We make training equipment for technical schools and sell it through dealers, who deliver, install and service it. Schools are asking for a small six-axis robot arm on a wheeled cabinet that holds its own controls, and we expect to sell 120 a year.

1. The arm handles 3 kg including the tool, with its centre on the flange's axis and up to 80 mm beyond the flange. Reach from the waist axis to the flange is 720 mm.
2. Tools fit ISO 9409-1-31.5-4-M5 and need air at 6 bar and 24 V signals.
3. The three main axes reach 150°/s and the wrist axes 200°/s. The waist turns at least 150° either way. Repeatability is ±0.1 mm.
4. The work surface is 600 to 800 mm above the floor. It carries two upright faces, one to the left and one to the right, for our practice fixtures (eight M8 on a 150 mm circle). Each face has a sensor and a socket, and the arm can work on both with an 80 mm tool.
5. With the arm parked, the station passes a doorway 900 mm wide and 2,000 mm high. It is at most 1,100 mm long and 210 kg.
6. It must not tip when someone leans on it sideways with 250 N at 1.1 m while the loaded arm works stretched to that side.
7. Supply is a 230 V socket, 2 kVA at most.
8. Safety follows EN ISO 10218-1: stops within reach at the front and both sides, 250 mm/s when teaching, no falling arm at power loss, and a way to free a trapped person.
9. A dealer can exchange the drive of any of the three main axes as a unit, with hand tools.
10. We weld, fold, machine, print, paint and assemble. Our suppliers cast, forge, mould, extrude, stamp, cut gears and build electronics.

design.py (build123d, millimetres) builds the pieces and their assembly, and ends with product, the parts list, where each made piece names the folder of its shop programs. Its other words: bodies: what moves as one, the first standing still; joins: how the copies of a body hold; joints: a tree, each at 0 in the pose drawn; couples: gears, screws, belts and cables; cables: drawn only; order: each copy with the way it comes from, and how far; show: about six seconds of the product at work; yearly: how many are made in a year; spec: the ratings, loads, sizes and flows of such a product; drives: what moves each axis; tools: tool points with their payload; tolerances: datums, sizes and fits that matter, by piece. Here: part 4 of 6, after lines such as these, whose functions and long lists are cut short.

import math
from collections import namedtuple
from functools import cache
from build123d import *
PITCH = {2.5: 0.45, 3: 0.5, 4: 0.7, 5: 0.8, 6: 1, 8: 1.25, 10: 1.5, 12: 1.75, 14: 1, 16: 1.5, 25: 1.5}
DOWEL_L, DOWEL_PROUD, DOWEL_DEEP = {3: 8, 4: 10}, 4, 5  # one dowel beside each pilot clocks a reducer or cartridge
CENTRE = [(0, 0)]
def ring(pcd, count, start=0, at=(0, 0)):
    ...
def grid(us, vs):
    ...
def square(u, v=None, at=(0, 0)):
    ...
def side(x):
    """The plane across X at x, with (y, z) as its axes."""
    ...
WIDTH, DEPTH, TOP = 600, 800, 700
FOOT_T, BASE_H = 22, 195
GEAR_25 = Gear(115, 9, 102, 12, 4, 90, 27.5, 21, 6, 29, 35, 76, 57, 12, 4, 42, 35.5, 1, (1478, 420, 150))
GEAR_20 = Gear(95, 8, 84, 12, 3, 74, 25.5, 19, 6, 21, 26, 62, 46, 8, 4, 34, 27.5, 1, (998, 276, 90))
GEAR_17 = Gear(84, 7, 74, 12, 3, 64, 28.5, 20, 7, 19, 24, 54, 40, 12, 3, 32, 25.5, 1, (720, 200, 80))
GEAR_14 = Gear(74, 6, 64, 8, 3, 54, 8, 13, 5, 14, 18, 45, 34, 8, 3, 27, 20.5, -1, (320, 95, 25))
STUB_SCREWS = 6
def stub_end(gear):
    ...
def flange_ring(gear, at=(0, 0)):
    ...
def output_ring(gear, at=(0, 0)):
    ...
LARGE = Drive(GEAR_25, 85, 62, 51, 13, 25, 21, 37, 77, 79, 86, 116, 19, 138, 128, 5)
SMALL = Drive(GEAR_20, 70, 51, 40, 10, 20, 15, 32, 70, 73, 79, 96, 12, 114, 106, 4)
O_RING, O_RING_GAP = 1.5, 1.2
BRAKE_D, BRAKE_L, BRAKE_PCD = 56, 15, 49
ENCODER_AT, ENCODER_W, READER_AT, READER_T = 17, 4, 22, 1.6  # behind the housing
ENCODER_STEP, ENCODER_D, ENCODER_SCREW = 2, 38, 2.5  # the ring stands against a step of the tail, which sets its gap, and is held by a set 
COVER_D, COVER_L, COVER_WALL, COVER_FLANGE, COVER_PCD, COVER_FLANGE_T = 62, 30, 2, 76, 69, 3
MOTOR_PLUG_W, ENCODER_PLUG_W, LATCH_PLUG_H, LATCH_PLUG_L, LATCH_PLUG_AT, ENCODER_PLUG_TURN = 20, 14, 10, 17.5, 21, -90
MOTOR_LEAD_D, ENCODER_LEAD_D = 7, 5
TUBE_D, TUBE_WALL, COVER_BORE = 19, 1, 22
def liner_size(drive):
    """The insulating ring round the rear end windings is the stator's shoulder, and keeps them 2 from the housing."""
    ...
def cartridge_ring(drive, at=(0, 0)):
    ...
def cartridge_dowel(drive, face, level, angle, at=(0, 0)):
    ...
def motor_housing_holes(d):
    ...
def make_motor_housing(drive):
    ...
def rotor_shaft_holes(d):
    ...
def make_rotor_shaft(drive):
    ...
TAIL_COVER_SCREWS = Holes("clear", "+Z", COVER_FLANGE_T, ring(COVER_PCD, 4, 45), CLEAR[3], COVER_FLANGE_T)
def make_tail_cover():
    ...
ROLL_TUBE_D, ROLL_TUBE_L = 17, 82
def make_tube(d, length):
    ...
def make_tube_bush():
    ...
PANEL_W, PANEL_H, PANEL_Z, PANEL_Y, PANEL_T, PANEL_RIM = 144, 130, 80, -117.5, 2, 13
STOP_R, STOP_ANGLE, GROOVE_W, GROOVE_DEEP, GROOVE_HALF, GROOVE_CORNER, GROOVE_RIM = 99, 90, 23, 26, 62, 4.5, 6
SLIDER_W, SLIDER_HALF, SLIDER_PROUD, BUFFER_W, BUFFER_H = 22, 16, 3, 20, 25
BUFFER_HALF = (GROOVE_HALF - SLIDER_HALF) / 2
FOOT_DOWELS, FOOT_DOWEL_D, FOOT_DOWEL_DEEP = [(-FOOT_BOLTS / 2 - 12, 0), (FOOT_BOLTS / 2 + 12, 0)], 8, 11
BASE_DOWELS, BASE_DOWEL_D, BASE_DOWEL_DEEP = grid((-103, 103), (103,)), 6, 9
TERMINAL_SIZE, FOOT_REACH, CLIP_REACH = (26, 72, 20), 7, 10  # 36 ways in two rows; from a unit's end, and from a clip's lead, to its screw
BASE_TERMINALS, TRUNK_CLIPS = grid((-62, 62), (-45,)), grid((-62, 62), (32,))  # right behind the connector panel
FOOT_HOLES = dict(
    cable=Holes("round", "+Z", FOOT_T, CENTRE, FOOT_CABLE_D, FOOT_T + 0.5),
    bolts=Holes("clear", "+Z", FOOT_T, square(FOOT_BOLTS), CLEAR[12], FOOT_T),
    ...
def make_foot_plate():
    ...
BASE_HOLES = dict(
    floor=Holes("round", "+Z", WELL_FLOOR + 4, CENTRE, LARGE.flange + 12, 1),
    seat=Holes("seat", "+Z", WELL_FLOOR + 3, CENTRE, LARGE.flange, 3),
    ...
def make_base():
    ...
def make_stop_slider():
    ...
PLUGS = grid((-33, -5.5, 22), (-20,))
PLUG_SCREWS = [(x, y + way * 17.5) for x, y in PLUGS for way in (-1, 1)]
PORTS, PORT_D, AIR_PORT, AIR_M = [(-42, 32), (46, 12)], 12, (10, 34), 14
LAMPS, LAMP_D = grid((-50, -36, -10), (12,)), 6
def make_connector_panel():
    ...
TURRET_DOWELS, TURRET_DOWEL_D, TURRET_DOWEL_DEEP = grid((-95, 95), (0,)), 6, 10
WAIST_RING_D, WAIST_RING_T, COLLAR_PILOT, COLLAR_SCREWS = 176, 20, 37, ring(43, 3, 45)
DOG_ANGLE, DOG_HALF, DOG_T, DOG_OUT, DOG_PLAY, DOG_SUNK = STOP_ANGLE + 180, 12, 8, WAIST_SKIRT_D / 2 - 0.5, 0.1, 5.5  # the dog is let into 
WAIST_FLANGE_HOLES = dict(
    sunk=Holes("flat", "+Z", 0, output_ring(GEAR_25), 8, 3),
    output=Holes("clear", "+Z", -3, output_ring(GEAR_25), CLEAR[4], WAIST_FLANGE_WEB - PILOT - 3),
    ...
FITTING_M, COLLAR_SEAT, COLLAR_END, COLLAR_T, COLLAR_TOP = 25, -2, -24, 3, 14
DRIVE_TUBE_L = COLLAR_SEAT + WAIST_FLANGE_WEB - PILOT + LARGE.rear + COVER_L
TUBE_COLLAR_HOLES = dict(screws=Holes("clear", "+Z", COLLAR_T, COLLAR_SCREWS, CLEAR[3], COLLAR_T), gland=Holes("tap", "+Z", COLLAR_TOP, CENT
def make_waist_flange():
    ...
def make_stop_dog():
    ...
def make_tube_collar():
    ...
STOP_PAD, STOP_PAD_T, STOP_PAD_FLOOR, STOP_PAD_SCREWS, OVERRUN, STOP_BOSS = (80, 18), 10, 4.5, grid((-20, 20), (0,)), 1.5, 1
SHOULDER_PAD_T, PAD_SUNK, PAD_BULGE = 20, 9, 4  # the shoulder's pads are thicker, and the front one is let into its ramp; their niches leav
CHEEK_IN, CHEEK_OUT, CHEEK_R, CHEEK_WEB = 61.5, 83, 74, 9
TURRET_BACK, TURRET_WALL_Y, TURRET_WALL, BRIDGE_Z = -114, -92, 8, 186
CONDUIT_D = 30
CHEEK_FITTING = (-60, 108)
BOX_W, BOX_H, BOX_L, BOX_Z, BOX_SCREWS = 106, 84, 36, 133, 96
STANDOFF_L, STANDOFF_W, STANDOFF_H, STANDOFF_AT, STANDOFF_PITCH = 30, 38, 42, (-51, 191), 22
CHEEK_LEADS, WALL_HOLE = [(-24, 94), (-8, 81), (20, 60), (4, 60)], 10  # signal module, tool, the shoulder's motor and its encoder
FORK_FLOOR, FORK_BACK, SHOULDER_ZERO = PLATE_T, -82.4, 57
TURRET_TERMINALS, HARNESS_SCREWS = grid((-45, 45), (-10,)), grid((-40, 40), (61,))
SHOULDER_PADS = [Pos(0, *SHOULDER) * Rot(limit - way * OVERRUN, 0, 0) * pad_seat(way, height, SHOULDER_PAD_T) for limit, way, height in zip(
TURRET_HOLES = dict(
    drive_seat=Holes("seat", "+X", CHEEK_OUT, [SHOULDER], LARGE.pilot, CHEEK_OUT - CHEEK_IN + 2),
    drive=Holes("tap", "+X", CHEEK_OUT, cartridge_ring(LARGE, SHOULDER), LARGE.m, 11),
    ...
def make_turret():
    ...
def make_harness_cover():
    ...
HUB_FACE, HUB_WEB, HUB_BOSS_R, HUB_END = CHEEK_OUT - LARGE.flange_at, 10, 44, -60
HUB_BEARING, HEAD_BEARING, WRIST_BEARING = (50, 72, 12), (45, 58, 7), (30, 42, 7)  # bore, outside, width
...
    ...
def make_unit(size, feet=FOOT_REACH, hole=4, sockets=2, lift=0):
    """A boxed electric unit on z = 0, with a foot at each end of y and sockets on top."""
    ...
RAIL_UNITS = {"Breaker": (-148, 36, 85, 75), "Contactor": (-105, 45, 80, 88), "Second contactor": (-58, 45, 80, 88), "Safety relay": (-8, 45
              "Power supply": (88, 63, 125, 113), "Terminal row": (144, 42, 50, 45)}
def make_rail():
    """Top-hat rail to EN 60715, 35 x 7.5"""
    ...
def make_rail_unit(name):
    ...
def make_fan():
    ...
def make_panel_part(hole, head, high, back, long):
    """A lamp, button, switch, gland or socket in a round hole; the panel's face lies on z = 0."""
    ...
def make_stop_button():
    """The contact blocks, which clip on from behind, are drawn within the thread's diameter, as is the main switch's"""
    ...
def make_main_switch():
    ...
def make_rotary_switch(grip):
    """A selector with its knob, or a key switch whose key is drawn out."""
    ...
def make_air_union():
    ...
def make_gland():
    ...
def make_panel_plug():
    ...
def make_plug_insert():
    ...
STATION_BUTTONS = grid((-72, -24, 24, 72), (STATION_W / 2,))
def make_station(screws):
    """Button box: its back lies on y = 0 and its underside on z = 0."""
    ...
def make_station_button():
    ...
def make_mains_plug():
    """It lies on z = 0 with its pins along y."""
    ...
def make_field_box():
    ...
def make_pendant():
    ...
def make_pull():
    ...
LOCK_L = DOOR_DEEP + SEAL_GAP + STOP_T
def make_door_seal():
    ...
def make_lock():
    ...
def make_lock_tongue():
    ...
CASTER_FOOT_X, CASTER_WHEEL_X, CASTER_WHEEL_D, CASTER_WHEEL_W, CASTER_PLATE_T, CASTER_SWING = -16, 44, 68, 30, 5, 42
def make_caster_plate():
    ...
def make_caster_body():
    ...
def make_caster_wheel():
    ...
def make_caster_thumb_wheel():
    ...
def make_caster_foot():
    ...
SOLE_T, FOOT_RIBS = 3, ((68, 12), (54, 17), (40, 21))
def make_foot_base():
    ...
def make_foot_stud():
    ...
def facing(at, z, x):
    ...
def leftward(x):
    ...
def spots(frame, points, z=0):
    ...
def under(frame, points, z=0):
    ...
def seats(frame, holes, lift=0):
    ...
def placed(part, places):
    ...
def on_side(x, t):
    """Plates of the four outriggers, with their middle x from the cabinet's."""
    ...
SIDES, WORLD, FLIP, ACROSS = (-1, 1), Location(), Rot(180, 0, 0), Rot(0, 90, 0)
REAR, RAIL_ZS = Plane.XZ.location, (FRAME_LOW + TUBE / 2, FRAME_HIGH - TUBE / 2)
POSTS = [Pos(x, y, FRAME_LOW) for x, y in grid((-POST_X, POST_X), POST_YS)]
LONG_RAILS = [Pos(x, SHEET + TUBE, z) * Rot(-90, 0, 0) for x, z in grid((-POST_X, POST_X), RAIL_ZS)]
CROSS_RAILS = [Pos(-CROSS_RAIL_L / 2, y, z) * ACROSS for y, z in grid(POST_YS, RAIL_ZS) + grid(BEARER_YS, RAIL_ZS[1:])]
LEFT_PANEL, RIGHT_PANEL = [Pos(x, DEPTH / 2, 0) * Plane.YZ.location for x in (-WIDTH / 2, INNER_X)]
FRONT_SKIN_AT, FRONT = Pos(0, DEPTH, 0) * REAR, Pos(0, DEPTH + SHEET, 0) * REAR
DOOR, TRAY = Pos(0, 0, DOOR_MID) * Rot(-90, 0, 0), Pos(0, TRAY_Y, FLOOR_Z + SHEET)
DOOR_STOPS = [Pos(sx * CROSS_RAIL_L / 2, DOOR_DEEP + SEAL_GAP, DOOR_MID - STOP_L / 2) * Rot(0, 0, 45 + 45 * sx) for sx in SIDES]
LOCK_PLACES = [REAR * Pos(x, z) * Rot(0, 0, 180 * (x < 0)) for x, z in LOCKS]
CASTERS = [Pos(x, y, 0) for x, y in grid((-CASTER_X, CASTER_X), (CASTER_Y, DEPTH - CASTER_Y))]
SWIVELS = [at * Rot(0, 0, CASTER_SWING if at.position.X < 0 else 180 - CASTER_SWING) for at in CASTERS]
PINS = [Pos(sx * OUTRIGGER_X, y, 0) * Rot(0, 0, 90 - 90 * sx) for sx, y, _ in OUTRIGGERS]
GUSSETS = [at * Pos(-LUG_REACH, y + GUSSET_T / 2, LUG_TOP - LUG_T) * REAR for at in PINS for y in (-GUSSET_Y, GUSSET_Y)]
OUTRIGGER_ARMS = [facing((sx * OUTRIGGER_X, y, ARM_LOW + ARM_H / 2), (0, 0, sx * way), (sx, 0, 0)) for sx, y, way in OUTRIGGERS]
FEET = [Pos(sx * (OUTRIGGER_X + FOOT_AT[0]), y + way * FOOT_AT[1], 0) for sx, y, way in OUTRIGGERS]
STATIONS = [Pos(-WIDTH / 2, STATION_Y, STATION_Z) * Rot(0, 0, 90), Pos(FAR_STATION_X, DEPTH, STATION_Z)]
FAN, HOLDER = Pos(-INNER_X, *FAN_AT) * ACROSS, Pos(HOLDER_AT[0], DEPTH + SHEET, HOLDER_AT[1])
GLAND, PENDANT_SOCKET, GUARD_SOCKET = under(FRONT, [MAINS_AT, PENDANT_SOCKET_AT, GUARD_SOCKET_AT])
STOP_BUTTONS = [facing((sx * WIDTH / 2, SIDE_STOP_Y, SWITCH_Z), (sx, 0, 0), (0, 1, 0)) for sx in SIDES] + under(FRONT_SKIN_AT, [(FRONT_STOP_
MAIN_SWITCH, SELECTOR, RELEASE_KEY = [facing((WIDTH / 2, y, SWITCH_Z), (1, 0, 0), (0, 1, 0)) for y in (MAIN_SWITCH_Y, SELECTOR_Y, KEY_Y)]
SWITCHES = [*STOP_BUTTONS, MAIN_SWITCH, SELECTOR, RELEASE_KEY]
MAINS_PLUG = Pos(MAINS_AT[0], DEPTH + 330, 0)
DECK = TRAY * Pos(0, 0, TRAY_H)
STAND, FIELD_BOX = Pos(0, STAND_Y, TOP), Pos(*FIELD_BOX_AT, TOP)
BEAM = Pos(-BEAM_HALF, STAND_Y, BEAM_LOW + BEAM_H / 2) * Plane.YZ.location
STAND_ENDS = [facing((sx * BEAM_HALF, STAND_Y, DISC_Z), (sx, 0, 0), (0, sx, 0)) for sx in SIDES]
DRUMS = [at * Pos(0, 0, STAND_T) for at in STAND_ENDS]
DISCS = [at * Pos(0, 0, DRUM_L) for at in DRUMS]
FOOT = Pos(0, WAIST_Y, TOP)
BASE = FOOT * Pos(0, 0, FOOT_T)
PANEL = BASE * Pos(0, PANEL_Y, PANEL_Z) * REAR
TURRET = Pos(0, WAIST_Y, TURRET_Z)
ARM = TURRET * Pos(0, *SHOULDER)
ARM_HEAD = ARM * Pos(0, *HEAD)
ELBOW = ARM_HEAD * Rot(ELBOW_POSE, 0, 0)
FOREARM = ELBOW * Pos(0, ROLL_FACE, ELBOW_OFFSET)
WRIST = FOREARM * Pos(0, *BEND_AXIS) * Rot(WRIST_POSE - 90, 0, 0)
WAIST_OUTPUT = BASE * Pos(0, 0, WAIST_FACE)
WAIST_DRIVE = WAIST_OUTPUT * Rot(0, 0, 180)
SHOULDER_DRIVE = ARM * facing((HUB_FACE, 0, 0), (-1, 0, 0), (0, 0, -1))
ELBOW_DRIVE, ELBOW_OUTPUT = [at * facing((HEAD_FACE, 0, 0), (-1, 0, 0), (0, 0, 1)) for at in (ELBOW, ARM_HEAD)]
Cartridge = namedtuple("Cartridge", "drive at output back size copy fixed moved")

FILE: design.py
CARTRIDGES = {joint: Cartridge(drive, at, output, at * Pos(0, 0, -drive.rear) * FLIP, *rest) for joint, drive, at, output, *rest in [
    ("waist", LARGE, WAIST_DRIVE, WAIST_OUTPUT, "Large", 1, "cabinet", "turret"),
    ("shoulder", LARGE, SHOULDER_DRIVE, SHOULDER_DRIVE, "Large", 2, "turret", "upper arm"),
    ("elbow", SMALL, ELBOW_DRIVE, ELBOW_OUTPUT, "Small", 1, "elbow housing", "upper arm")]}
LARGE_DRIVES, BACKS = [WAIST_DRIVE, SHOULDER_DRIVE], [c.back for c in CARTRIDGES.values()]
SHOULDER_SIDE, ELBOW_SIDE, WRIST_SIDE = ARM * leftward(-CHEEK_OUT), ELBOW * leftward(-FORK_OUT), FOREARM * Pos(FOREARM_HALF, *BEND_AXIS) * ACROSS
HUB_RACE, HEAD_RACE, WRIST_RACE = ARM * Pos(HUB_END, 0, 0) * ACROSS, ARM_HEAD * Pos(HEAD_END, 0, 0) * ACROSS, WRIST * leftward(WRIST_RIGHT)
ROLL_GEAR = FOREARM * facing((0, 0, 0), (0, 1, 0), (0, 0, 1))
ROLL_OUTPUT = ROLL_GEAR * Rot(0, 0, 180 / GEAR_17.out_count)
ROLL_SERVO = ELBOW * facing((0, BULKHEAD - MOTOR_PLATE_T, ROLL_MOTOR[1]), (0, 1, 0), (0, 0, 1))
BEND_GEAR, BEND_OUTPUT = FOREARM * facing((BEND_FACE, *BEND_AXIS), (1, 0, 0), (0, -1, 0)), WRIST * Pos(BEND_FACE, 0, 0) * ACROSS
BEND_SERVO = FOREARM * facing((MOTOR_SEAT_X, BEND_MOTOR_Y, 0), (-1, 0, 0), (0, -1, 0))
ROLL_PULLEY, BEND_PULLEY = [at * Pos(0, 0, -stub_end(gear) - PULLEY_STUB_Z[belt]) for at, gear, belt in ((ROLL_GEAR, GEAR_17, ROLL_BELT), (BEND_GEAR, GEAR_14, BEND_BELT))]
ROLL_PINION, BEND_PINION = ROLL_SERVO * Pos(0, 0, MOTOR_BELT_Z[ROLL_BELT]), BEND_SERVO * Pos(0, 0, MOTOR_BELT_Z[BEND_BELT])
TWIST_GEAR, TWIST_SERVO, WRIST_CAP = WRIST * Pos(0, 0, TWIST_FACE), WRIST * Pos(0, 0, TWIST_MOTOR_Z), WRIST * Pos(0, 0, WRIST_BACK) * FLIP
TWIST_CASE, TWIST_HUB, TOOL = TWIST_GEAR * Rot(0, 0, 180 / GEAR_14.count), TWIST_GEAR * Pos(0, 0, -stub_end(GEAR_14)), TWIST_GEAR * Pos(0, 0, OUTPUT_HUB_T)
FOREARM_COVERS = [FOREARM * leftward(-FOREARM_HALF), FOREARM * side(FOREARM_HALF).location]
BOX = TURRET * Pos(0, TURRET_WALL_Y, BOX_Z) * REAR
BATTERY, SIGNAL = TURRET * side(CASE_X + 10).location * Pos(*BATTERY_AT) * Rot(0, 0, 90), TURRET * side(CASE_X + 10).location * Pos(*SIGNAL_AT)
TERMINALS, ELBOW_TERMINALS = spots(BASE, BASE_TERMINALS) + spots(TURRET, TURRET_TERMINALS, FORK_FLOOR), spots(ELBOW, ELBOW_TERMINALS_AT, ELBOW_DECK)
LEAD_CLIPS = [at * Rot(0, 0, 90 + 90 * sx) for at, sx in zip(seats(FOOT, FOOT_HOLES["clips"]), SIDES)] + [seats(FOREARM, FOREARM_HOLES["clip"], COIL_EAR_T)[0] * Rot(0, 0, 90)]
STOP_PADS = [TURRET * seat for seat in SHOULDER_PADS] + [ELBOW * seat for seat in ELBOW_PADS]
GROOVE, DOG_SEAT = BASE * Pos(0, 0, BASE_H - GROOVE_DEEP) * Rot(0, 0, STOP_ANGLE), TURRET * Pos(0, 0, -WAIST_RING_T) * Rot(0, 0, DOG_ANGLE) * FLIP
COIL, SPOOL = FOREARM * side(FOREARM_HALF).location * Pos(*BEND_AXIS), WRIST * Plane.YZ.location
TWIST_PLUGS = {w: TWIST_SERVO * at for w, at in TWIST_SOCKETS.items()}
SADDLES = [ELBOW * Pos(0, SADDLE_Y, ELBOW_DECK), FOREARM * facing((-SADDLE_Z, SADDLE_ANGLE_Y, 0), (1, 0, 0), (0, 0, 1))]
SADDLE_ANGLE_AT = FOREARM * facing((-SADDLE_Z, SADDLE_ANGLE_Y - SADDLE_ANGLE_L / 2, -FOREARM_FLAT), (0, 1, 0), (-1, 0, 0))
ROLL_TUBE = ROLL_GEAR * Pos(0, 0, FOREARM_REAR_WALL) * FLIP
RESISTORS = [at * Rot(0, 0, 90) for at in spots(DECK, grid(RESISTOR_XS, (RESISTOR_Y,)))]
RELEASE_BATTERY = DECK * Pos(*RELEASE_BATTERY_AT) * Rot(0, 0, 90)
TOOL_SOCKET, TOOL_AIR = spots(FOREARM, [TOOL_SOCKET_AT, TOOL_AIR_AT], SERVICE_Z)
PORT_PLACES = spots(PANEL, PORTS, PANEL_T) + [at * Pos(*FIXTURE_SOCKET_AT, DISC_T - DISC_RECESS) for at in DISCS]
CLAMPS = [ARM * facing((sx * CLAMP_X, *CLAMP_AT), (sx, 0, 0), (0, 1, 0)) for sx in SIDES]
CHEEK_FITTINGS = [TURRET * facing((sx * CHEEK_OUT, *CHEEK_FITTING), (sx, 0, 0), (0, 0, -1)) for sx in SIDES]
HOOD_FITTINGS = [ELBOW * facing((sx * HOOD_HALF, *HOOD_FITTING), (sx, 0, 0), (0, 0, -1)) for sx in SIDES]
BEAM_FITTINGS = [facing((sx * BEAM_FITTING_X, STAND_Y - STAND_TUBE / 2, BEAM_LOW + BEAM_H / 2 + BEAM_FITTING_Z), (0, -1, 0), (sx, 0, 0)) for sx in SIDES]
SIDE_FITTINGS = [facing((sx * WIDTH / 2, *SIDE_FITTING), (sx, 0, 0), (0, 0, 1)) for sx in SIDES]
EARTH_STUDS = [at * Rot(0, 0, turn) for at, turn in ((FRONT * Pos(*PANEL_EARTH_AT, SHEET), 90), (side(-CROSS_RAIL_L / 2).location * Pos(*FRAME_EARTH_AT), 180), (under(REAR, [DOOR_EARTH_AT], -SHEET)[0], 0))]
STUD_SEATS = [at * Pos(0, 0, WELD_STUD_FOOT) for at in EARTH_STUDS]
EARTHS = [DECK * Pos(*EARTH_STUD) * Rot(0, 0, -90), STUD_SEATS[0], seats(TURRET, TURRET_HOLES["earth"])[0] * Rot(0, 0, 180),
          seats(ELBOW, ELBOW_HOLES["earth"])[0] * Rot(0, 0, 90), FOREARM * facing((FOREARM_EARTH_X, FOREARM_REAR_WALL, 0), (0, 1, 0), (0, 0, 1)),
          *STUD_SEATS[1:], seats(FOOT, FOOT_HOLES["earth"])[0]]
LUG_TOPS = [at * Pos(0, 0, LUG_WASHER + LUG_SHEET) for at in EARTHS]
WALL_GROMMETS = [TURRET * side(CHEEK_OUT - 1).location * Pos(*at) for at in CHEEK_LEADS] + [box * REAR * Pos(sum(xs) / 2, STATION_PINS, SHEET) for box, xs in zip(STATIONS, STATION_SCREWS)]
SMALL_FITTING = seats(BEAM, BEAM_HOLES["small"])[0] * Rot(0, 0, 90)

# ---------------------------------------------------------------- screws and nuts: standard, body, places

# The arm's cap screws are set with medium-strength thread locker. The reducers' are class 12.9, tightened to what the T6 castings bear: M4 3.3 N m, M3 1.4 N m.
CAP, BUTTON, DOWEL = "ISO4762 ", "ISO7380 ", "ISO2338 "
FASTENERS = {
    "casters": ("ISO4017 M8x16", "cabinet", [at for c in CASTERS for at in under(c, square(CASTER_BOLTS), CASTER_H - CASTER_PLATE_T)]),
    "brackets": (CAP + "M8x16", "cabinet", [facing((sx * (WIDTH / 2 + BRACKET_T), y + way * u, z), (sx, 0, 0), (0, 1, 0)) for sx, y, way in OUTRIGGERS for u, z in OUTRIGGER_BOLTS]),
    "pins": ("ISO4026 M8x16", "cabinet", [at * Pos(PIN_GROOVE_D / 2 + 16, 0, LUG_TOP - LUG_T / 2) * ACROSS for at in PINS]),
    "feet": ("ISO4035 M12", "cabinet", [at * Pos(0, 0, ARM_LOW) * FLIP for at in FEET]),
    "units": (BUTTON + "M4x8", "cabinet", spots(DECK, DRIVE_SCREWS + UNIT_SCREWS, 3) + spots(DECK, RAIL_SCREWS, 1)),
    "tray earth": (BUTTON + "M4x8", "cabinet", LUG_TOPS[:1]),
    "panel earth nut": ("ISO4032 M4", "cabinet", LUG_TOPS[1:2]),
    "turret earth": (BUTTON + "M4x8", "turret", LUG_TOPS[2:3]),
    "elbow earth": (BUTTON + "M4x8", "elbow housing", LUG_TOPS[3:4]),
    "forearm earth": (BUTTON + "M4x8", "forearm", LUG_TOPS[4:5]),
    "frame earth nut": ("ISO4032 M4", "cabinet", LUG_TOPS[5:6]),
    "door earth nut": ("ISO4032 M4", "cabinet", LUG_TOPS[6:7]),
    "base earth": (BUTTON + "M4x8", "cabinet", LUG_TOPS[7:]),
    "tray": (BUTTON + "M6x12", "cabinet", spots(TRAY, TRAY_BOLTS, TRAY_T)),
    "tray nuts": ("ISO4032 M6", "cabinet", under(TRAY, TRAY_BOLTS, -SHEET)),
    "fan": (BUTTON + "M4x30", "cabinet", under(FAN, square(FAN_SCREWS), -SHEET)),
    "fan nuts": ("ISO4032 M4", "cabinet", spots(FAN, square(FAN_SCREWS), 25)),
    "button boxes": (BUTTON + "M4x10", "cabinet", [at for box, xs in zip(STATIONS, STATION_SCREWS) for at in spots(box * REAR, grid(xs, (STATION_PINS,)), SHEET)]),
    "pulls": (BUTTON + "M3x8", "cabinet", spots(REAR, PULL_SCREWS, 1.5)),
    "pull nuts": ("ISO4032 M3", "cabinet", under(REAR, PULL_SCREWS, -SHEET)),
    "tongues": (BUTTON + "M4x8", "cabinet", [at * Pos(0, 0, -LOCK_L - 2) * FLIP for at in LOCK_PLACES]),
    "holder": (BUTTON + "M4x10", "cabinet", under(HOLDER * REAR, HOLDER_SCREWS, -TRAY_T)),
    "holder nuts": ("ISO4032 M4", "cabinet", spots(HOLDER * REAR, HOLDER_SCREWS, SHEET)),
    "front panel": (BUTTON + "M4x8", "cabinet", under(FRONT, HATCH_SCREWS)),
    "stand": (CAP + "M10x20", "cabinet", spots(STAND, square(*STAND_BOLTS), STAND_T)),
    "drums": (CAP + "M6x12", "cabinet", [at for drum in DRUMS for at in seats(drum, DRUM_HOLES["stand"])]),
    "tie rod": (CAP + "M8x25", "cabinet", [at for drum in DRUMS for at in seats(drum, DRUM_HOLES["tie"])]),
    "discs": (CAP + "M5x20", "cabinet", [at for disc in DISCS for at in seats(disc, DISC_HOLES["screws"])]),
    "field box": (CAP + "M4x20", "cabinet", spots(FIELD_BOX, FIELD_BOX_SCREWS, FIELD_BOX_SIZE[2])),
    "base terminal": (BUTTON + "M4x10", "cabinet", seats(FOOT, FOOT_HOLES["terminal"], 3)),
    "trunk clips": (BUTTON + "M3x8", "cabinet", [at * Pos(0, 0, CLIP_T) for at in LEAD_CLIPS[:2]]),
    "base": (CAP + "M8x25", "cabinet", seats(FOOT, FOOT_HOLES["base"])),
    "foot washers": ("ISO7089 M12", "cabinet", seats(FOOT, FOOT_HOLES["bolts"])),
    "foot": (CAP + "M12x40", "cabinet", seats(FOOT, FOOT_HOLES["bolts"], WASHERS[12][2])),
    "plugs": (BUTTON + "M3x8", "cabinet", spots(PANEL, PLUG_SCREWS, PANEL_T + 2)),
    "plug nuts": ("ISO4032 M3", "cabinet", under(PANEL, PLUG_SCREWS)),
    "connector panel": (BUTTON + "M4x10", "cabinet", seats(BASE, BASE_HOLES["panel"], PANEL_T)),
    "waist drive": (CAP + "M5x16", "cabinet", spots(WAIST_DRIVE, cartridge_ring(LARGE), -LARGE.flange_at)),
    "waist output": (CAP + "M4x12", "turret", seats(TURRET, WAIST_FLANGE_HOLES["output"])),
    "turret": (CAP + "M6x16", "turret", seats(TURRET, WAIST_FLANGE_HOLES["heads"], -WAIST_FLANGE_HOLES["heads"].depth)),
    "stop dog": (CAP + "M4x12", "turret", seats(TURRET, WAIST_FLANGE_HOLES["dog"])),
    "tube collar": (CAP + "M3x10", "turret", seats(TURRET, TUBE_COLLAR_HOLES["screws"])),
    "turret terminals": (BUTTON + "M4x10", "turret", seats(TURRET, TURRET_HOLES["terminals"], 3)),
    "harness cover": (BUTTON + "M4x10", "turret", seats(TURRET, TURRET_HOLES["harness"], 3)),
    "shoulder pads": (BUTTON + "M4x10", "turret", [at for pad in STOP_PADS[:2] for at in spots(pad, STOP_PAD_SCREWS, STOP_PAD_FLOOR)]),
    "elbow pads": (BUTTON + "M4x10", "elbow housing", [at for pad in STOP_PADS[2:] for at in spots(pad, STOP_PAD_SCREWS, STOP_PAD_FLOOR)]),
    "wrist clip": (CAP + "M3x12", "forearm", [LEAD_CLIPS[2] * Pos(0, 0, CLIP_T)]),
    "spool": ("TAPPING 2.9x13", "wrist", seats(WRIST, WRIST_HOLES["spool"])),
    "saddle angle": (CAP + "M3x12", "forearm", seats(FOREARM, FOREARM_HOLES["angle"])),
    "forearm saddle": (CAP + "M3x8", "forearm", seats(SADDLE_ANGLE_AT, SADDLE_ANGLE_HOLES["saddle"], SADDLE_FOOT)),
    "shoulder drive": (CAP + "M5x16", "turret", seats(SHOULDER_DRIVE, motor_housing_holes(LARGE)["flange"])),
    "shoulder output": (CAP + "M4x16", "upper arm", seats(ARM, ARM_HOLES["hub_sunk"], -ARM_HOLES["hub_sunk"].depth)),
    "shoulder flange": (CAP + "M5x16", "turret", seats(SHOULDER_SIDE, SHOULDER_FLANGE_HOLES["screws"])),
    "junction box": (CAP + "M4x40", "turret", spots(BOX, grid((-BOX_SCREWS / 2, BOX_SCREWS / 2), (0,)), BOX_L - BOX_SUNK)),
    "board": ("TAPPING 2.9x9.5", "turret", spots(BOX, BOARD_HOLES, BOARD_Z + BOARD_T)),
    "junction lid": ("TAPPING 2.9x13", "turret", spots(BOX, LID_SCREWS, BOX_L + LID_T)),
    "signal washers": ("ISO7089 M5", "turret", seats(TURRET, TURRET_HOLES["standoff"], STANDOFF_L + CASE_PAD_T)),
    "signal housing": (CAP + "M5x45", "turret", seats(TURRET, TURRET_HOLES["standoff"], STANDOFF_L + CASE_PAD_T + WASHERS[5][2])),
    "signal units": ("TAPPING 2.9x9.5", "turret", spots(TURRET * side(CASE_X + 13).location, CASE_UNIT_SCREWS)),
    "signal lid": ("TAPPING 2.9x9.5", "turret", spots(TURRET * side(CASE_SPLIT + 3).location, CASE_SCREWS)),
    "clamps": (CAP + "M5x16", "upper arm", [at * Pos(0, 0, 6) for at in CLAMPS]),
    "elbow drive": (CAP + "M4x16", "elbow housing", seats(ELBOW_DRIVE, motor_housing_holes(SMALL)["flange"])),
    "elbow output": (CAP + "M4x12", "upper arm", seats(ARM, ARM_HOLES["head_sunk"], -ARM_HOLES["head_sunk"].depth)),
    "elbow trunnion": (CAP + "M4x16", "elbow housing", seats(ELBOW_SIDE, ELBOW_TRUNNION_HOLES)),
    "elbow terminals": (CAP + "M3x8", "elbow housing", seats(ELBOW, ELBOW_HOLES["terminals"], 3)),
    "cable clamp": (CAP + "M3x8", "elbow housing", seats(ELBOW, ELBOW_HOLES["saddle"], SADDLE_FOOT)),
    "elbow cover": (CAP + "M4x12", "elbow housing", seats(ELBOW, ELBOW_HOLES["hood"], 5)),
    "roll pulley": (CAP + "M3x16", "roll input", under(ROLL_PULLEY, ring(GEAR_17.stub_pcd, STUB_SCREWS), -pulley_half(ROLL_BELT))),
    "roll reducer": (CAP + "M3x14", "elbow housing", seats(ELBOW, ELBOW_HOLES["roll"], GEAR_17.flange)),
    "roll servo": (CAP + "M3x8", "elbow housing", under(ROLL_SERVO, MOTOR_PLATE_HOLES.points, -SERVO_FLANGE)),
    "roll pinion": ("ISO4026 M4x5", "roll motor", [ROLL_PINION * Pos(SERVO_SHAFT / 2 + 5, 0, -pulley_half(ROLL_BELT) - 3.5) * ACROSS]),
    "roll plate": (CAP + "M4x10", "elbow housing", seats(ELBOW, ELBOW_HOLES["motor"], MOTOR_PLATE_T)),
    "roll output": (CAP + "M3x14", "forearm", spots(ROLL_OUTPUT, output_ring(GEAR_17), FOREARM_REAR_WALL)),
    "bend reducer": (CAP + "M3x10", "forearm", seats(FOREARM, FOREARM_HOLES["bend"])),
    "bend output": (CAP + "M3x8", "wrist", seats(WRIST, WRIST_HOLES["bend_sunk"], -WRIST_HOLES["bend_sunk"].depth)),
    "wrist trunnion": (BUTTON + "M3x8", "forearm", seats(WRIST_SIDE, WRIST_TRUNNION_HOLES)),
    "bend pulley": (BUTTON + "M3x8", "bend input", under(BEND_PULLEY, ring(GEAR_14.stub_pcd, STUB_SCREWS), -pulley_half(BEND_BELT))),
    "bend servo": (CAP + "M3x8", "forearm", under(BEND_SERVO, MOTOR_PLATE_HOLES.points, -SERVO_FLANGE)),
    "bend pinion": ("ISO4026 M4x5", "bend motor", [BEND_PINION * Pos(SERVO_SHAFT / 2 + 5, 0, -pulley_half(BEND_BELT) - 3.5) * ACROSS]),
    "bend plate": (CAP + "M4x10", "forearm", seats(FOREARM, FOREARM_HOLES["motor"], MOTOR_PLATE_T)),
    "forearm covers": (CAP + "M3x10", "forearm", [at for cover in FOREARM_COVERS for at in spots(cover, FOREARM_SCREWS, SHELL_SEAT)]),
    "twist servo": (CAP + "M3x12", "wrist", under(TWIST_SERVO, WRIST_HOLES["motor"].points, -SERVO_FLANGE)),
    "wrist cap": (CAP + "M2.5x8", "wrist", seats(WRIST, WRIST_HOLES["cap"], 3)),
    "drive hub": (CAP + "M3x8", "twist rotor", seats(TWIST_HUB, DRIVE_HUB_HOLES)),
    "twist reducer": (CAP + "M3x12", "wrist", seats(WRIST, WRIST_HOLES["twist"], GEAR_14.flange)),
    "twist output": (CAP + "M3x8", "tool flange", seats(TWIST_GEAR, OUTPUT_HUB_HOLES["output"])),

    "tool flange": (CAP + "M3x10", "tool flange", seats(TOOL, TOOL_FLANGE_HOLES["rim"]))}
for joint, c in CARTRIDGES.items():
    FASTENERS |= {
        f"{joint} rotor": (CAP + {LARGE: "M3x20", SMALL: "M3x16"}[c.drive], f"{joint} rotor", seats(c.at, rotor_shaft_holes(c.drive))),
        f"{joint} reducer": (CAP + {LARGE: "M4x20", SMALL: "M3x16"}[c.drive], c.fixed, seats(c.at, motor_housing_holes(c.drive)["gear"], c.drive.gear.flange)),
        f"{joint} brake": (CAP + "M3x20", c.fixed, spots(c.back, BRAKE_SCREWS, BRAKE_L)),
        f"{joint} encoder": (CAP + "M2.5x12", c.fixed, spots(c.back, READER_SCREWS, READER_AT + READER_T)),
        f"{joint} motor socket": (CAP + "M2.5x8", c.fixed, spots(c.back, SOCKET_SCREWS, BRAKE_L + SOCKET_EAR_T)),
        f"{joint} encoder ring": ("ISO4026 M2.5x6", f"{joint} rotor", [c.back * Pos(0, (c.drive.tail - ENCODER_STEP) / 2 + 6, ENCODER_AT + ENCODER_W / 2) * Rot(-90, 0, 0)]),
        f"{joint} tail cover": (CAP + "M3x8", c.fixed, seats(c.back, TAIL_COVER_SCREWS)),
        f"{joint} cartridge dowel": (DOWEL + "4x10", c.fixed, [c.at * standing(cartridge_dowel(c.drive, *(("-Z", -c.drive.rear) if joint == "waist" else ("+Z", -c.drive.flange_at)), 180))])}
# Each reducer, with the places and bodies of its case and its output
REDUCERS = {joint: (c.drive.gear, c.at, c.output, c.fixed, c.moved) for joint, c in CARTRIDGES.items()} | {
    "roll": (GEAR_17, ROLL_GEAR, ROLL_OUTPUT, "elbow housing", "forearm"),
    "bend": (GEAR_14, BEND_GEAR, BEND_OUTPUT, "forearm", "wrist"),
    "twist": (GEAR_14, TWIST_CASE, TWIST_GEAR, "wrist", "tool flange")}
for joint, (gear, case, output, fixed, moved) in REDUCERS.items():
    FASTENERS |= {f"{joint} case dowel": (f"{DOWEL}{gear.m}x{DOWEL_L[gear.m]}", fixed, [case * case_pin(gear)]),
                  f"{joint} output dowel": (f"{DOWEL}{gear.out_m}x{DOWEL_L[gear.out_m]}", moved, [output * output_pin(gear, BEND_DOWEL_PROUD if joint == "bend" else DOWEL_PROUD)])}
FASTENERS["flange dowel"] = (DOWEL + "3x8", "tool flange", seats(TWIST_GEAR, OUTPUT_HUB_HOLES["flange_dowel"], TOOL_RIM_T - DOWEL_L[3]))


def fasteners(standard):
    kind, size = standard.split()
    if kind in HEADS:
        part = make_screw(standard)
    elif kind in ("ISO4026", "ISO2338"):
        part = (make_set_screw if kind == "ISO4026" else make_dowel)(*map(float, size.lstrip("M").split("x")))
    else:
        part = make_ring(*WASHERS[int(size[1:])]) if kind == "ISO7089" else make_nut(int(size[1:]))
    return [at * part for name, _, places in FASTENERS.values() if name == standard for at in places]


if __name__ == "__main__":
    assembly = Compound(children=[
        *placed(make_frame_tube(POST_L), POSTS),  # Post
        *placed(make_frame_tube(LONG_RAIL_L), LONG_RAILS),  # Long rail
        *placed(make_frame_tube(CROSS_RAIL_L), CROSS_RAILS),  # Cross rail
        Pos(0, DEPTH / 2, FLOOR_Z) * make_skin(FLOOR),  # Floor-1
        Pos(0, DEPTH / 2, FRAME_HIGH) * make_worktop(),  # Worktop-1
        *placed(make_caster_pad(), [at * Pos(0, 0, CASTER_H) for at in CASTERS]),  # Caster pad
        *placed(make_backing_plate(), on_side(INNER_X - BACKING_T / 2, BACKING_T)),  # Backing plate
        Pos(0, SHEET, 0) * REAR * make_skin(REAR_SKIN),  # Rear skin-1
        FRONT_SKIN_AT * make_skin(FRONT_SKIN),  # Front skin-1
        LEFT_PANEL * make_skin(side_blank(True)),  # Left panel-1
        RIGHT_PANEL * make_skin(side_blank(False)),  # Right panel-1
        *placed(make_door_stop(), DOOR_STOPS),  # Door stop
        *placed(make_door_peg(), spots(WORLD, PEGS, FLOOR_Z + SHEET)),  # Door peg
        Pos(0, 0, BAR_Z) * make_push_bar(),  # Push bar-1
        *placed(make_clinch_nut(), spots(FRONT_SKIN_AT, HATCH_SCREWS, SHEET) + under(DECK, TRAY_NUTS, -TRAY_T)),  # Clinch nut
        *placed(make_door_seal(), [Pos(sx * (DOOR_W - SHEET) / 2, DOOR_DEEP + SEAL_GAP, DOOR_MID) for sx in SIDES]),  # Door seal
        DOOR * make_door(),  # Door-1
        *placed(make_pull(), spots(REAR, PULLS)),  # Flush pull
        *placed(make_lock(), LOCK_PLACES),  # Cam lock
        *placed(make_nut(LOCK_D, 19, 3), under(REAR, LOCKS, -SHEET)),  # Cam lock nut
        *placed(make_lock_tongue(), LOCK_PLACES),  # Lock tongue
        FRONT * make_skin(FRONT_PANEL),  # Front panel-1
        *placed(make_earth_stud(), EARTH_STUDS),  # Earth stud
        *placed(make_stop_button(), STOP_BUTTONS),  # Emergency stop
        MAIN_SWITCH * make_main_switch(),  # Main switch-1
        SELECTOR * make_rotary_switch(True),  # Axis selector-1
        RELEASE_KEY * make_rotary_switch(False),  # Release key switch-1
        *placed(make_nut(SWITCH_D, 27, 6), [at * Pos(0, 0, -SHEET) * FLIP for at in SWITCHES]),  # Switch nut
        GLAND * make_gland(),  # Mains gland-1
        PENDANT_SOCKET * make_panel_part(20, 28, 12, 14, 16),  # Pendant socket-1
        GUARD_SOCKET * make_panel_part(20, 28, 12, 14, 16),  # Guard socket-1
        *placed(make_nut(20, 24, 4), spots(FRONT, [MAINS_AT, PENDANT_SOCKET_AT, GUARD_SOCKET_AT], SHEET)),  # Gland nut
        MAINS_PLUG * make_mains_plug(),  # Mains plug-1
        HOLDER * make_pendant_holder(),  # Pendant holder-1
        HOLDER * make_pendant(),  # Teach pendant-1
        STATIONS[0] * make_station(STATION_SCREWS[0]),  # Side button box-1
        STATIONS[1] * make_station(STATION_SCREWS[1]),  # Front button box-1
        *placed(make_station_button(), spots(STATIONS[0], STATION_BUTTONS, STATION_H)),  # Side button
        *placed(make_station_button(), spots(STATIONS[1], STATION_BUTTONS, STATION_H)),  # Front button
        FAN * make_fan(),  # Fan-1
        TRAY * make_gear_tray(),  # Gear tray-1
        *placed(make_ring(4.3, 8, LUG_WASHER), EARTHS),  # Earth lock washer
        *placed(make_earth_lug(), [at * Pos(0, 0, LUG_WASHER) for at in EARTHS]),  # Earth lug
        *placed(make_grommet(WALL_HOLE, MOTOR_LEAD_D, SHEET), WALL_GROMMETS),  # Wall grommet
        *placed(make_unit(DRIVE_SIZE, sockets=3), spots(DECK, grid(DRIVE_XS, (DRIVE_Y,)))),  # Servo drive
        *placed(make_unit(RESISTOR_SIZE), RESISTORS),  # Braking resistor
        RELEASE_BATTERY * make_unit(RELEASE_BATTERY_SIZE),  # Release battery-1
        DECK * Pos(*CONTROLLER_AT) * make_unit(CONTROLLER_SIZE, sockets=3),  # Motion controller-1
        DECK * Pos(*FILTER_AT) * make_unit(FILTER_SIZE),  # Mains filter-1
        DECK * Pos(*EARTH_BAR_AT) * make_unit(EARTH_BAR_SIZE, sockets=EARTH_WAYS),  # Earth bar-1
        DECK * Pos(0, RAIL_Y) * make_rail(),  # Top-hat rail-1
        DECK * Pos(RAIL_UNITS["Breaker"][0], RAIL_Y) * make_rail_unit("Breaker"),  # Breaker-1
        *placed(make_rail_unit("Contactor"), spots(DECK, [(RAIL_UNITS[name][0], RAIL_Y) for name in ("Contactor", "Second contactor")])),  # Contactor
        DECK * Pos(RAIL_UNITS["Safety relay"][0], RAIL_Y) * make_rail_unit("Safety relay"),  # Safety relay-1
        DECK * Pos(RAIL_UNITS["Fuse block"][0], RAIL_Y) * make_rail_unit("Fuse block"),  # Fuse block-1
        DECK * Pos(RAIL_UNITS["Power supply"][0], RAIL_Y) * make_rail_unit("Power supply"),  # Power supply-1
        DECK * Pos(RAIL_UNITS["Terminal row"][0], RAIL_Y) * make_rail_unit("Terminal row"),  # Terminal row-1
        *placed(make_caster_plate(), CASTERS),  # Caster plate
        *placed(make_caster_body(), SWIVELS),  # Caster body
        *placed(make_caster_wheel(), SWIVELS),  # Caster wheel
        *placed(make_caster_thumb_wheel(), SWIVELS),  # Caster thumb wheel
        *placed(make_caster_foot(), SWIVELS),  # Caster foot
        *placed(make_bracket_plate(), on_side((WIDTH + BRACKET_T) / 2, BRACKET_T)),  # Bracket plate
        *placed(make_lug(), [at * Pos(0, 0, LUG_TOP - LUG_T / 2) for at in PINS]),  # Bracket lug
        *placed(make_gusset(), GUSSETS),  # Gusset
        *placed(make_outrigger_arm(), OUTRIGGER_ARMS),  # Outrigger arm
        *placed(make_jack_pin(), [at * Pos(0, 0, ARM_LOW) for at in PINS]),  # Outrigger pin
        *placed(make_sleeve(), [at * Pos(0, 0, ARM_LOW + ARM_H) for at in PINS]),  # Sleeve
        *placed(make_foot_base(), FEET),  # Levelling foot
        *placed(make_ring(0, 80, SOLE_T), FEET),  # Levelling sole
        *placed(make_foot_stud(), FEET),  # Levelling stud
        STAND * make_stand_foot(),  # Stand foot-1
        STAND * Pos(0, 0, STAND_T) * make_frame_tube(COLUMN_L, STAND_TUBE, STAND_TUBE, STAND_WALL),  # Stand column-1
        BEAM * make_stand_beam(),  # Stand beam-1
        *placed(make_stand_end(), STAND_ENDS),  # Stand end
        Pos(-BEAM_HALF, STAND_Y, DISC_Z + TIE_Z) * ACROSS * make_tie_rod(),  # Tie rod-1
        *placed(make_drum(), DRUMS),  # Drum
        *placed(make_side_disc(), DISCS),  # Side disc
        *placed(make_panel_part(PORT_D, 16, 1.5, 9, 28), [at * Pos(*SENSOR_AT, DISC_T - DISC_RECESS) for at in DISCS]),  # Fixture sensor
        *placed(make_nut(PORT_D, 15, 3), [at * Pos(*SENSOR_AT, DISC[0][1]) * FLIP for at in DISCS]),  # Sensor nut
        FIELD_BOX * make_field_box(),  # Field box-1
        *placed(make_fitting(CONDUIT_D, FITTING_M, 45, 10), BEAM_FITTINGS + CHEEK_FITTINGS + HOOD_FITTINGS),  # Conduit elbow
        *placed(make_fitting(CONDUIT_D, FITTING_M, 90, 10), SIDE_FITTINGS),  # Conduit bend
        SMALL_FITTING * make_fitting(SMALL_CONDUIT_D, SMALL_FITTING_M, 45, 8),  # Small conduit elbow-1
        *placed(make_nut(FITTING_M, 30, 5), [at * Pos(0, 0, -t) * FLIP for places, t in ((SIDE_FITTINGS, SHEET), (HOOD_FITTINGS, HOOD_PAD)) for at in places]),  # Conduit nut
        *placed(make_dowel(FOOT_DOWEL_D, 18), spots(FOOT, FOOT_DOWELS, -8)),  # Foot dowel
        FOOT * make_foot_plate(),  # Foot plate-1
        *placed(make_dowel(BASE_DOWEL_D, 16), spots(BASE, BASE_DOWELS, -8)),  # Base dowel
        *placed(make_unit(TERMINAL_SIZE), TERMINALS[:2]),  # Base terminal block
        *placed(make_lead_clip(), LEAD_CLIPS),  # Lead clip
        BASE * make_base(),  # Base-1
        PANEL * make_connector_panel(),  # Connector panel-1
        *placed(make_panel_plug(), spots(PANEL, PLUGS, PANEL_T)),  # Panel connector
        *placed(make_plug_insert(), spots(PANEL, PLUGS, PANEL_T)),  # Connector insert
        *placed(make_panel_part(PORT_D, 17, 4, 9, 14), PORT_PLACES),  # Panel socket
        *placed(make_nut(PORT_D, 15, 3), under(PANEL, PORTS) + [under(at, [FIXTURE_SOCKET_AT], DISC[0][1])[0] for at in DISCS]),  # Socket nut
        *placed(make_air_union(), [PANEL * Pos(*AIR_PORT, PANEL_T), TOOL_AIR]),  # Air union
        PANEL * Pos(*AIR_PORT) * FLIP * make_nut(AIR_M, 17, 3),  # Union nut-1
        *placed(make_panel_part(LAMP_D, 8, 2, 4, 12), spots(PANEL, LAMPS, PANEL_T)),  # Panel lamp
        *placed(make_nut(LAMP_D, 8, 2), under(PANEL, LAMPS)),  # Lamp nut
        GROOVE * Pos(0, 0, GROOVE_DEEP + SLIDER_PROUD) * make_stop_slider(),  # Stop slider-1
        *placed(make_stop_buffer(), [GROOVE * Rot(0, 0, way * (SLIDER_HALF + BUFFER_HALF)) for way in SIDES]),  # Stop spring
        *placed(make_gear_housing(GEAR_25), LARGE_DRIVES),  # Large reducer case
        *placed(make_gear_output(GEAR_25), [WAIST_OUTPUT, SHOULDER_DRIVE]),  # Large reducer output
        *placed(make_gear_input(GEAR_25), LARGE_DRIVES),  # Large wave generator
        *placed(make_o_ring(GEAR_25.body), [at * Pos(0, 0, -GEAR_25.seat - 1) for at in LARGE_DRIVES]),  # Large O-ring
        *placed(make_motor_housing(LARGE), LARGE_DRIVES),  # Large motor housing
        *placed(make_tube(*liner_size(LARGE)), [at * Pos(0, 0, -LARGE.wall) for at in LARGE_DRIVES]),  # Large stator liner
        *placed(make_stator(LARGE), LARGE_DRIVES),  # Large stator
        *placed(make_rotor(LARGE), LARGE_DRIVES),  # Large rotor
        *placed(make_rotor_shaft(LARGE), LARGE_DRIVES),  # Large rotor shaft
        *placed(make_race(tail_bearing(LARGE), True), [at * Pos(0, 0, -LARGE.wall) * FLIP for at in LARGE_DRIVES]),  # Large tail bearing outer
        *placed(make_race(tail_bearing(LARGE), False), [at * Pos(0, 0, -LARGE.wall) * FLIP for at in LARGE_DRIVES]),  # Large tail bearing inner
        *placed(make_brake_body(LARGE), BACKS[:2]),  # Large brake
        *placed(make_brake_disc(LARGE), BACKS[:2]),  # Large brake disc
        *placed(make_encoder_ring(LARGE), [at * Pos(0, 0, ENCODER_AT) for at in BACKS[:2]]),  # Large encoder ring
        ELBOW_DRIVE * make_gear_housing(GEAR_20),  # Small reducer case-1
        ELBOW_OUTPUT * make_gear_output(GEAR_20),  # Small reducer output-1
        ELBOW_DRIVE * make_gear_input(GEAR_20),  # Small wave generator-1
        ELBOW_DRIVE * Pos(0, 0, -GEAR_20.seat - 1) * make_o_ring(GEAR_20.body),  # Small O-ring-1
        ELBOW_DRIVE * make_motor_housing(SMALL),  # Small motor housing-1
        ELBOW_DRIVE * Pos(0, 0, -SMALL.wall) * make_tube(*liner_size(SMALL)),  # Small stator liner-1
        ELBOW_DRIVE * make_stator(SMALL),  # Small stator-1
        ELBOW_DRIVE * make_rotor(SMALL),  # Small rotor-1
        ELBOW_DRIVE * make_rotor_shaft(SMALL),  # Small rotor shaft-1
        ELBOW_DRIVE * Pos(0, 0, -SMALL.wall) * FLIP * make_race(tail_bearing(SMALL), True),  # Small tail bearing outer-1
        ELBOW_DRIVE * Pos(0, 0, -SMALL.wall) * FLIP * make_race(tail_bearing(SMALL), False),  # Small tail bearing inner-1
        BACKS[2] * make_brake_body(SMALL),  # Small brake-1
        BACKS[2] * make_brake_disc(SMALL),  # Small brake disc-1
        BACKS[2] * Pos(0, 0, ENCODER_AT) * make_encoder_ring(SMALL),  # Small encoder ring-1
        *placed(make_encoder_reader(), BACKS),  # Encoder reader
        *placed(make_socket(ENCODER_PLUG_W), [at * ENCODER_SOCKET_AT for at in BACKS]),  # Encoder socket
        *placed(make_motor_socket(), BACKS),  # Motor socket
        *placed(make_tail_cover(), BACKS),  # Tail cover
        *placed(make_latching_plug(MOTOR_PLUG_W), [at * MOTOR_SOCKET_AT for at in BACKS] + [TWIST_PLUGS[MOTOR_PLUG_W]]),  # Motor plug
        *placed(make_latching_plug(ENCODER_PLUG_W), [at * ENCODER_SOCKET_AT for at in BACKS] + [TWIST_PLUGS[ENCODER_PLUG_W]]),  # Encoder plug
        *placed(make_hole_plug(), [at * Pos(0, 0, COVER_L) for at in BACKS[1:]]),  # Hole plug
        BACKS[0] * Pos(0, 0, COVER_L) * make_tube_bush(),  # Tube bush-1
        TURRET * Pos(0, 0, COLLAR_SEAT - DRIVE_TUBE_L) * make_tube(TUBE_D, DRIVE_TUBE_L),  # Waist cable tube-1
        TURRET * make_tube_collar(),  # Tube collar-1
        TURRET * Pos(0, 0, COLLAR_TOP) * make_trunk_gland(),  # Trunk gland-1
        TURRET * make_waist_flange(),  # Waist flange-1
        *placed(make_dowel(TURRET_DOWEL_D, 16), spots(TURRET, TURRET_DOWELS, -6.5)),  # Turret dowel
        DOG_SEAT * make_stop_dog(),  # Stop dog-1
        TURRET * make_turret(),  # Turret-1
        *placed(make_unit(TERMINAL_SIZE), TERMINALS[2:]),  # Turret terminal block
        TURRET * make_harness_cover(),  # Harness cover-1
        *placed(make_stop_pad(SHOULDER_PAD_T), STOP_PADS[:2]),  # Shoulder stop pad
        *placed(make_stop_pad(STOP_PAD_T), STOP_PADS[2:]),  # Stop pad
        SHOULDER_SIDE * make_shoulder_flange(),  # Shoulder flange-1
        SHOULDER_SIDE * Pos(0, 0, SHOULDER_FLANGE_T) * make_shoulder_pin(),  # Shoulder pin-1

        HUB_RACE * make_race(HUB_BEARING, True, balls=True),  # Shoulder bearing outer-1
        HUB_RACE * make_race(HUB_BEARING, False, balls=True),  # Shoulder bearing inner-1
        BOX * make_junction_box(),  # Junction box-1
        BOX * Pos(0, 0, BOARD_Z) * make_junction_board(),  # Junction board-1
        BOX * Pos(0, 0, BOX_L) * make_junction_lid(),  # Junction lid-1
        TURRET * side(CHEEK_OUT).location * Pos(*STANDOFF_AT) * make_standoff(),  # Stand-off-1
        TURRET * make_signal_housing(),  # Signal housing-1
        TURRET * make_signal_lid(),  # Signal lid-1
        BATTERY * make_unit(BATTERY_SIZE, hole=3, sockets=1),  # Encoder battery-1
        SIGNAL * make_unit(SIGNAL_SIZE, hole=3),  # Signal module-1
        ARM * make_upper_arm(),  # Upper arm-1
        *placed(make_conduit_clamp(), CLAMPS),  # Conduit clamp
        ELBOW * make_elbow_housing(),  # Elbow housing-1
        ELBOW_SIDE * make_elbow_trunnion(),  # Elbow trunnion-1
        HEAD_RACE * make_race(HEAD_BEARING, True, balls=True),  # Elbow bearing outer-1
        HEAD_RACE * make_race(HEAD_BEARING, False, balls=True),  # Elbow bearing inner-1
        *placed(make_unit(ELBOW_TERMINAL_SIZE, hole=3), ELBOW_TERMINALS),  # Elbow terminal block
        *placed(make_cable_clamp(), SADDLES),  # Cable clamp
        ELBOW * make_elbow_cover(),  # Elbow cover-1
        *placed(make_servo_case(SERVO_100), [ROLL_SERVO, BEND_SERVO]),  # Servo motor
        *placed(make_servo_shaft(), [at * Rot(0, 0, 90) for at in (ROLL_SERVO, BEND_SERVO)]),  # Servo shaft
        ROLL_SERVO * make_motor_plate(ROLL_PLATE_EARS),  # Roll motor plate-1
        ROLL_PINION * make_pulley(ROLL_BELT),  # Roll motor pulley-1
        ROLL_PULLEY * make_pulley(ROLL_BELT, GEAR_17),  # Roll pulley-1
        ROLL_PULLEY * make_belt(ROLL_BELT),  # Roll belt-1
        ROLL_GEAR * make_gear_housing(GEAR_17),  # Roll reducer case-1
        ROLL_OUTPUT * make_gear_output(GEAR_17),  # Roll reducer output-1
        ROLL_GEAR * make_gear_input(GEAR_17),  # Roll wave generator-1
        ROLL_TUBE * make_tube(ROLL_TUBE_D, ROLL_TUBE_L),  # Roll cable tube-1
        *placed(make_end_bush(), [ROLL_TUBE * Pos(0, 0, ROLL_TUBE_L), ROLL_TUBE * FLIP]),  # End bush
        FOREARM * make_forearm(),  # Forearm-1
        SADDLE_ANGLE_AT * make_saddle_angle(),  # Saddle angle-1
        *placed(make_forearm_cover(), FOREARM_COVERS),  # Forearm cover
        TOOL_SOCKET * make_panel_part(TOOL_SOCKET_M, 20, 7, 12, 12),  # Tool socket-1
        BEND_SERVO * make_motor_plate(BEND_PLATE_EARS),  # Bend motor plate-1
        BEND_PINION * make_pulley(BEND_BELT),  # Bend motor pulley-1
        BEND_PULLEY * make_pulley(BEND_BELT, GEAR_14),  # Bend pulley-1
        BEND_PULLEY * make_belt(BEND_BELT),  # Bend belt-1
        BEND_GEAR * make_gear_housing(GEAR_14, True),  # Bend reducer case-1
        BEND_OUTPUT * make_gear_output(GEAR_14),  # Bend reducer output-1
        BEND_GEAR * make_gear_input(GEAR_14),  # Bend wave generator-1
        WRIST_SIDE * make_wrist_trunnion(),  # Wrist trunnion-1
        COIL * make_coil_tray(),  # Coil tray-1
        SPOOL * make_cable_spool(),  # Cable spool-1
        SPOOL * Pos(0, 0, BUNG_AT) * make_spool_bung(),  # Spool bung-1
        WRIST_RACE * make_race(WRIST_BEARING, True, balls=True),  # Wrist bearing outer-1
        WRIST_RACE * make_race(WRIST_BEARING, False, balls=True),  # Wrist bearing inner-1
        WRIST * make_wrist_housing(),  # Wrist housing-1
        WRIST_CAP * make_wrist_cap(),  # Wrist cap-1
        TWIST_SERVO * make_servo_case(SERVO_50, True),  # Twist servo motor-1
        TWIST_SERVO * make_servo_shaft(),  # Twist servo shaft-1
        TWIST_HUB * make_drive_hub(),  # Drive hub-1
        TWIST_CASE * make_gear_housing(GEAR_14),  # Twist reducer case-1
        TWIST_GEAR * make_gear_output(GEAR_14),  # Twist reducer output-1
        TWIST_GEAR * make_gear_input(GEAR_14),  # Twist wave generator-1
        TWIST_GEAR * make_output_hub(),  # Output hub-1
        TOOL * make_tool_flange(),  # Tool flange-1
        *fasteners("ISO4017 M8x16"),  # Hexagon bolt M8x16
        *fasteners("ISO2338 3x8"),  # Dowel 3x8
        *fasteners("ISO2338 4x10"),  # Dowel 4x10
        *fasteners("ISO4026 M2.5x6"),  # Set screw M2.5x6
        *fasteners("ISO4026 M4x5"),  # Set screw M4x5
        *fasteners("ISO4026 M8x16"),  # Set screw M8x16
        *fasteners("ISO4032 M3"),  # Nut M3
        *fasteners("ISO4032 M4"),  # Nut M4
        *fasteners("ISO4032 M6"),  # Nut M6
        *fasteners("ISO4035 M12"),  # Thin nut M12
        *fasteners("ISO4762 M2.5x8"),  # Cap screw M2.5x8
        *fasteners("ISO4762 M2.5x12"),  # Cap screw M2.5x12
        *fasteners("ISO4762 M3x8"),  # Cap screw M3x8
        *fasteners("ISO4762 M3x10"),  # Cap screw M3x10
        *fasteners("ISO4762 M3x12"),  # Cap screw M3x12
        *fasteners("ISO4762 M3x14"),  # Cap screw M3x14
        *fasteners("ISO4762 M3x16"),  # Cap screw M3x16
        *fasteners("ISO4762 M3x20"),  # Cap screw M3x20
        *fasteners("ISO4762 M4x10"),  # Cap screw M4x10
        *fasteners("ISO4762 M4x12"),  # Cap screw M4x12
        *fasteners("ISO4762 M4x16"),  # Cap screw M4x16
        *fasteners("ISO4762 M4x20"),  # Cap screw M4x20
        *fasteners("ISO4762 M4x40"),  # Cap screw M4x40
        *fasteners("ISO4762 M5x16"),  # Cap screw M5x16
        *fasteners("ISO4762 M5x20"),  # Cap screw M5x20
        *fasteners("ISO4762 M5x45"),  # Cap screw M5x45
        *fasteners("ISO4762 M6x12"),  # Cap screw M6x12
        *fasteners("ISO4762 M6x16"),  # Cap screw M6x16
        *fasteners("ISO4762 M8x16"),  # Cap screw M8x16
        *fasteners("ISO4762 M8x25"),  # Cap screw M8x25
        *fasteners("ISO4762 M10x20"),  # Cap screw M10x20
        *fasteners("ISO4762 M12x40"),  # Cap screw M12x40
        *fasteners("ISO7089 M5"),  # Washer M5
        *fasteners("ISO7089 M12"),  # Washer M12
        *fasteners("ISO7380 M3x8"),  # Button screw M3x8
        *fasteners("ISO7380 M4x8"),  # Button screw M4x8
        *fasteners("ISO7380 M4x10"),  # Button screw M4x10
        *fasteners("ISO7380 M4x30"),  # Button screw M4x30
        *fasteners("ISO7380 M6x12"),  # Button screw M6x12
        *fasteners("TAPPING 2.9x9.5"),  # Tapping screw 2.9x9.5
        *fasteners("TAPPING 2.9x13"),  # Tapping screw 2.9x13
    ])


# ---------------------------------------------------------------- pieces

CRIMSON, BLACK, SLATE, PALE = "#b02a4a paint", "#141516 paint", "#3d4052 paint", "#c4c4bc paint"
STEEL, SHEET_STEEL, TURNED_STEEL, ALLOY, CAST_ALLOY = "mild steel S235", "steel DC01", "steel C45", "aluminium 6061-T6", "aluminium A356"
MADE = [
    (STEEL, SLATE, ["Post", "Long rail", "Cross rail", "Worktop", "Caster pad", "Backing plate", "Door stop", "Door peg", "Push bar", "Bracket plate", "Bracket lug", "Gusset"]),
    (SHEET_STEEL, SLATE, ["Floor", "Rear skin", "Front skin", "Left panel", "Right panel", "Door", "Front panel", "Pendant holder"]),
    (SHEET_STEEL, BLACK, ["Connector panel"]),
    ("galvanised steel DX51D", "zinc steel", ["Gear tray", "Roll motor plate", "Bend motor plate"]),
    (STEEL, BLACK, ["Stand foot", "Stand column", "Stand beam", "Stand end"]),
    ("stainless steel 303", "stainless steel", ["Outrigger pin", "Tie rod", "Shoulder pin", "Tool flange"]),
    ("stainless steel 304", "stainless steel", ["Waist cable tube", "Roll cable tube"]),
    (TURNED_STEEL, "blackened steel", ["Large rotor shaft", "Small rotor shaft", "Drive hub"]),
    (ALLOY, BLACK, ["Foot plate", "Waist flange", "Large motor housing", "Small motor housing", "Tail cover", "Shoulder flange", "Elbow trunnion", "Wrist trunnion", "Output hub", "Stand-off", "Drum", "Tube collar"]),
    (ALLOY, CRIMSON, ["Side disc", "Wrist housing"]),
    (ALLOY, "#5c6462 paint", ["Outrigger arm"]),
    (ALLOY, "#7a5560 paint", ["Sleeve"]),
    (CAST_ALLOY, BLACK, ["Base"]),
    (CAST_ALLOY, CRIMSON, ["Turret", "Upper arm", "Elbow housing", "Forearm"]),
    ("PA12", BLACK, ["Junction box", "Junction lid", "Wrist cap", "Harness cover"]),
    ("PA12", SLATE, ["Elbow cover"]),
    ("PA12", CRIMSON, ["Forearm cover"]),
    ("PA12", PALE, ["Signal housing", "Signal lid"]),
    ("FR4", "green plastic", ["Junction board"]),
    (TURNED_STEEL, "blackened steel", ["Stop slider", "Stop dog"]),
    ("phenolic laminate", "brown plastic", ["Large stator liner", "Small stator liner"]),
    ("PA12", "white plastic", ["Cable spool", "Coil tray"]),
    ("rubber NBR", "black rubber", ["Spool bung"]),
    ("acetal (POM)", "white plastic", ["Tube bush"]),
    ("aluminium 6063-T6", "aluminium", ["Saddle angle"])]
BOM_NAMES = {"ISO4762": "Cap screw", "ISO7380": "Button screw", "ISO4017": "Hexagon bolt", "ISO4026": "Set screw", "TAPPING": "Tapping screw", "ISO4032": "Nut", "ISO4035": "Thin nut", "ISO7089": "Washer",
             "ISO2338": "Dowel"}


def bom_name(standard):
    kind, size = standard.split()
    return f"{BOM_NAMES[kind]} {size}"


def thread(d, z0, z1, points=CENTRE, pitch=None, male=False):
    return [{"male": male, "d": d, "pitch": pitch or PITCH[d], "from": [x, y, z0], "to": [x, y, z1]} for x, y in points]


def bought(name, material, finish, grams, threads=None):
    return {"bought": name, "material": material, "finish": finish, "grams": grams} | ({"threads": threads} if threads else {})


def radial_thread(d, start, end, pitch=None):
    return [{"male": False, "d": d, "pitch": pitch or PITCH[d], "from": list(start), "to": list(end)}]


def panel_nut(d, pitch, high, grams):
    return bought(f"panel nut M{d} x {pitch}", "brass", "nickel", grams, thread(d, 0, high, pitch=pitch))


def reducer(prefix, name, gear, tapped=False):
    case, output, wave = gear.grams
    return {f"{prefix} reducer case": bought(name, "steel", "blackened steel", case, tapped and thread(gear.m, -gear.seat, gear.flange - gear.seat, flange_ring(gear))),
            f"{prefix} reducer output": bought(name, "steel", "steel", output, thread(gear.out_m, 0, -2 * gear.out_m - 1, output_ring(gear))),
            f"{prefix} wave generator": bought(name, "steel", "steel", wave, thread(3, -stub_end(gear), gear.stub - stub_end(gear) - 0.5, ring(gear.stub_pcd, STUB_SCREWS)))}


def ball_bearing(prefix, name, grams):
    return {f"{prefix} bearing outer": bought(name, "steel", "steel", round(0.65 * grams)), f"{prefix} bearing inner": bought(name, "steel", "steel", round(0.35 * grams))}


def cartridge_parts(size, drive, gear, motor, brake, bearing, grams):
    return reducer(size, gear, drive.gear) | {
        f"{size} O-ring": {"bought": f"ORING {drive.gear.body}x{O_RING}"},
        f"{size} stator": bought(motor, "steel", "copper", grams[0]),
        f"{size} rotor": bought(motor, "steel", "nickel", grams[1]),
        f"{size} tail bearing outer": {"bought": bearing},
        f"{size} tail bearing inner": {"bought": bearing},
        f"{size} brake": bought(brake, "steel", "zinc steel", 150, thread(2.5, BRAKE_L, BRAKE_L - 5, READER_SCREWS + SOCKET_SCREWS)),
        f"{size} brake disc": bought(brake, "steel", "blackened steel", 30),
        f"{size} encoder ring": bought(f"magnetic encoder ring, bore {drive.tail - ENCODER_STEP}", "steel", "dark grey plastic", 20,
                                       radial_thread(ENCODER_SCREW, *[(0, d / 2, ENCODER_W / 2) for d in (ENCODER_D, drive.tail - ENCODER_STEP)]))}
